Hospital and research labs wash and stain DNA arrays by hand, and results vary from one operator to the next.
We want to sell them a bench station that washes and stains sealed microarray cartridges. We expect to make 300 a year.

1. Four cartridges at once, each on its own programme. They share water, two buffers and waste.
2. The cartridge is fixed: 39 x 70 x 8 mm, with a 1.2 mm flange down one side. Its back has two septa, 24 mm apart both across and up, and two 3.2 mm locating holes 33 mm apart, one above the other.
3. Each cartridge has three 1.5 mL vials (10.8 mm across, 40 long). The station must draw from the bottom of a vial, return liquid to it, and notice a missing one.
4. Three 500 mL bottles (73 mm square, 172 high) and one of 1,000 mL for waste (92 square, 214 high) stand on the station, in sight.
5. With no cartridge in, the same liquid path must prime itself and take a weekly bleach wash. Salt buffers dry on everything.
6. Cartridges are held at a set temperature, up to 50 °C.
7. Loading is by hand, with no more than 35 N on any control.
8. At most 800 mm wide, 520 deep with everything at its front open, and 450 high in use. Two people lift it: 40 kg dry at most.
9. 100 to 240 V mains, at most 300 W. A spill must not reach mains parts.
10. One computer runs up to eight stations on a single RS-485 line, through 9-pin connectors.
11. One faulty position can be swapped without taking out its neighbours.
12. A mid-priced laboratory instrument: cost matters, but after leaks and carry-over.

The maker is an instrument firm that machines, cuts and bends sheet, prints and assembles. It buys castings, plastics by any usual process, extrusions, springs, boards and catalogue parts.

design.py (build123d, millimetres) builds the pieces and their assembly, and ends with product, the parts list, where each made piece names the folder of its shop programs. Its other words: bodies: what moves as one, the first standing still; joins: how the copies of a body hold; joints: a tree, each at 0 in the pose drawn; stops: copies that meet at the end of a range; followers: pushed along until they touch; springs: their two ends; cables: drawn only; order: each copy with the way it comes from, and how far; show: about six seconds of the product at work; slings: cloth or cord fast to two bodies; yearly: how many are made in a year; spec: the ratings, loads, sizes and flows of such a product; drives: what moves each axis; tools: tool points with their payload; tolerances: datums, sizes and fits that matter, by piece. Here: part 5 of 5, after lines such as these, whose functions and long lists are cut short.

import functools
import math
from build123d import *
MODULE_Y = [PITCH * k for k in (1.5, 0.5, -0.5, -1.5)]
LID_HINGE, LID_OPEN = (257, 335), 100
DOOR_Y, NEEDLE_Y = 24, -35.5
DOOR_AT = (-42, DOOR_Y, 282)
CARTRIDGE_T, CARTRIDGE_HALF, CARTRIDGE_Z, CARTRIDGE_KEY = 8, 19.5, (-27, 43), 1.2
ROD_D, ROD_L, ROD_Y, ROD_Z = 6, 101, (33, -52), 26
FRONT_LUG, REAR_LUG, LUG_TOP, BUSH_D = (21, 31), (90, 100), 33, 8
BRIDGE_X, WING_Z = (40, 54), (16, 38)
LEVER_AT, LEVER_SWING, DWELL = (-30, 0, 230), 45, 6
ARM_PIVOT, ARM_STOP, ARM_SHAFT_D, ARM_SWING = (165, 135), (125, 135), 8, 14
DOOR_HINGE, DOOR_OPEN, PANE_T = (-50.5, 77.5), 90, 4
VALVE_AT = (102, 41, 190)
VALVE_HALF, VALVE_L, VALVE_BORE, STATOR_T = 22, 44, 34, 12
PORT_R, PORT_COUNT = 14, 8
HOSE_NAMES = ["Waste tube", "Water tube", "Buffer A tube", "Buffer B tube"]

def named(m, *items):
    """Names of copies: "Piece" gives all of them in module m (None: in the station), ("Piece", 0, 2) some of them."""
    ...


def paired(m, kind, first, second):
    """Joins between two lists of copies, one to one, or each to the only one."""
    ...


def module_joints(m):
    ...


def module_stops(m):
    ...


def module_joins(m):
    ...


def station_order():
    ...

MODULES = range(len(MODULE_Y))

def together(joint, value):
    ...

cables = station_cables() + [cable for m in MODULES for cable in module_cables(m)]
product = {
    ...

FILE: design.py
    "joins": [join for kind, a, b in [
        ("glue", "Foot", "Plinth"), ("press", ("Earth stud", 0, 1), "Plinth"), ("press", ("Earth stud", 2), "Deck"), ("press", ("Earth stud", 3), "Rear cover"),
        ("press", "Distribution standoff", "Plinth"), ("press", "Inlet nut", "Plinth"), ("press", "Locating pin", "Locating bar"), ("press", "Fan stud", "Rear cover"),
        ("press", ("Frame nut", 0, 1, 4, 5), "Deck"), ("press", ("Frame nut", 2, 3, 6, 7), "Rear rail"), ("press", "Stay nut", "Side frame"), ("press", "Rear cover nut", "Rear cover"),
        ("press", "Hinge stud", "Lid hinge base"), ("glue", ("Mounting block", 12, 13), "Lid"),
        ("press", "Entry insert", "Base"), ("glue", "Switch scoop", "Base"), ("snap", "Mains switch", "Plinth"), ("glue", "Lid rib", "Lid"), ("glue", "Lid hinge leaf", "Lid"), ("rests", "Waste bottle", "Base"), ("rests", "Supply bottle", "Base"),
        ("press", "Supply link tube", ("Barb fitting", *range(9))), ("press", "Supply link tube", ("Barb fitting", *range(12, 21))),
        ("press", "Waste link tube", ("Waste barb", 0, 1, 2)), ("press", "Waste link tube", ("Waste barb", 4, 5, 6)),
        ("press", "Waste tube", "Waste port"), *[("press", name, ("Supply port", k)) for k, name in enumerate(HOSE_NAMES[1:])],
        ("glue", ("Mounting block", 0, 1), "Left cheek"), ("glue", ("Mounting block", 2, 3, 4, 5), "Left cover"),
        ("glue", ("Mounting block", 6, 7), "Right cheek"), ("glue", ("Mounting block", 8, 9, 10, 11), "Right cover"),
    ] for join in paired(None, kind, a, b)] + [join for m in MODULES for join in module_joins(m)],
    "joints": [{"name": "lid", "type": "hinge", "on": "frame", "moves": "lid", "at": [LID_HINGE[0], 0, LID_HINGE[1]], "axis": [0, 1, 0], "range": [0, LID_OPEN]},
               *[joint for m in MODULES for joint in module_joints(m)]],
    "stops": [{"joint": "lid", "at": 0, "between": ["Lid-1", "Side frame-1"]}, *[stop for m in MODULES for stop in module_stops(m)]],
    "slings": [["Left stay-1", "frame", "lid"], ["Right stay-1", "frame", "lid"]],
    "followers": [follower for m in MODULES for follower in (
        {"joint": f"cartridge door {m + 1}", "between": named(m, "Cam roller", "Locking cam"), "toward": -1},
        {"joint": f"catch ball {m + 1}", "between": named(m, "Catch ball", "Needle carrier"), "toward": -1})],
    "springs": [{"copy": f"Closing spring-{m + 1}", **{end: [body, [DOOR_AT[0] + x, y + DOOR_Y + ROD_Y[1], DOOR_AT[2] + ROD_Z]]
                                                    for end, body, x in (("from", "frame", BRIDGE_X[1]), ("to", f"cartridge door {m + 1}", REAR_LUG[0]))}} for m, y in enumerate(MODULE_Y)],
    "drives": [drive for m in MODULES for drive in (
        {"joint": f"pump {m + 1}", "by": named(m, "Pump motor", "Pump motor shaft"), "rated": 0.6, "peak": 1.0, "speed": 900},
        {"joint": f"valve {m + 1}", "by": named(m, "Valve motor", "Valve motor shaft"), "rated": 0.7, "peak": 1.2, "speed": 360})],
    "tools": [{"on": f"Cartridge holder-{m + 1}", "at": [DOOR_AT[0] - CARTRIDGE_T / 2, y + DOOR_Y, DOOR_AT[2] + CARTRIDGE_Z[0]], "payload_kg": 0.02} for m, y in enumerate(MODULE_Y)],
    "tolerances": {"together": [["Cartridge holder", "Side arm"], ["Needle carrier", "Needle lever"]]},
    "cables": cables,
    "order": station_order(),
    "show": [
        {"move": together("needle arm", ARM_SWING) | together("cartridge lever", LEVER_SWING), "seconds": 1.2},
        {"move": together("cartridge lever", 0), "seconds": 0.8},
        {"move": together("needle arm", 0) | together("pump door", DOOR_OPEN) | {"lid": LID_OPEN}, "seconds": 1},
        {"move": together("valve", 135), "seconds": 0.5},
        {"move": together("pump", 720), "seconds": 1.2, "steady": True},
        {"move": together("valve", 0), "seconds": 0.5},
        {"move": together("pump", 0), "seconds": 1.2, "steady": True},
        {"move": together("pump door", 0) | {"lid": 0}, "seconds": 0.8},
    ],
    "spec": {"size": [415, 711, 394], "grams": 36000, "volts": 230, "watts": 300,  # the mass is an estimate
             "hot": {f"Thermoelectric element-{m + 1}": 65 for m in MODULES},
             "flows": [{"of": "water", "bar": 1, "bore": 0.8, "open": {f"valve {m + 1}": 0}, "shut": {f"valve {m + 1}": 180 / PORT_COUNT},
                        **{end: [VALVE_AT[0] + VALVE_L + 3, y + VALVE_AT[1], VALVE_AT[2] + z] for end, z in (("in", PORT_R), ("out", 0))}} for m, y in enumerate(MODULE_Y)]},
}
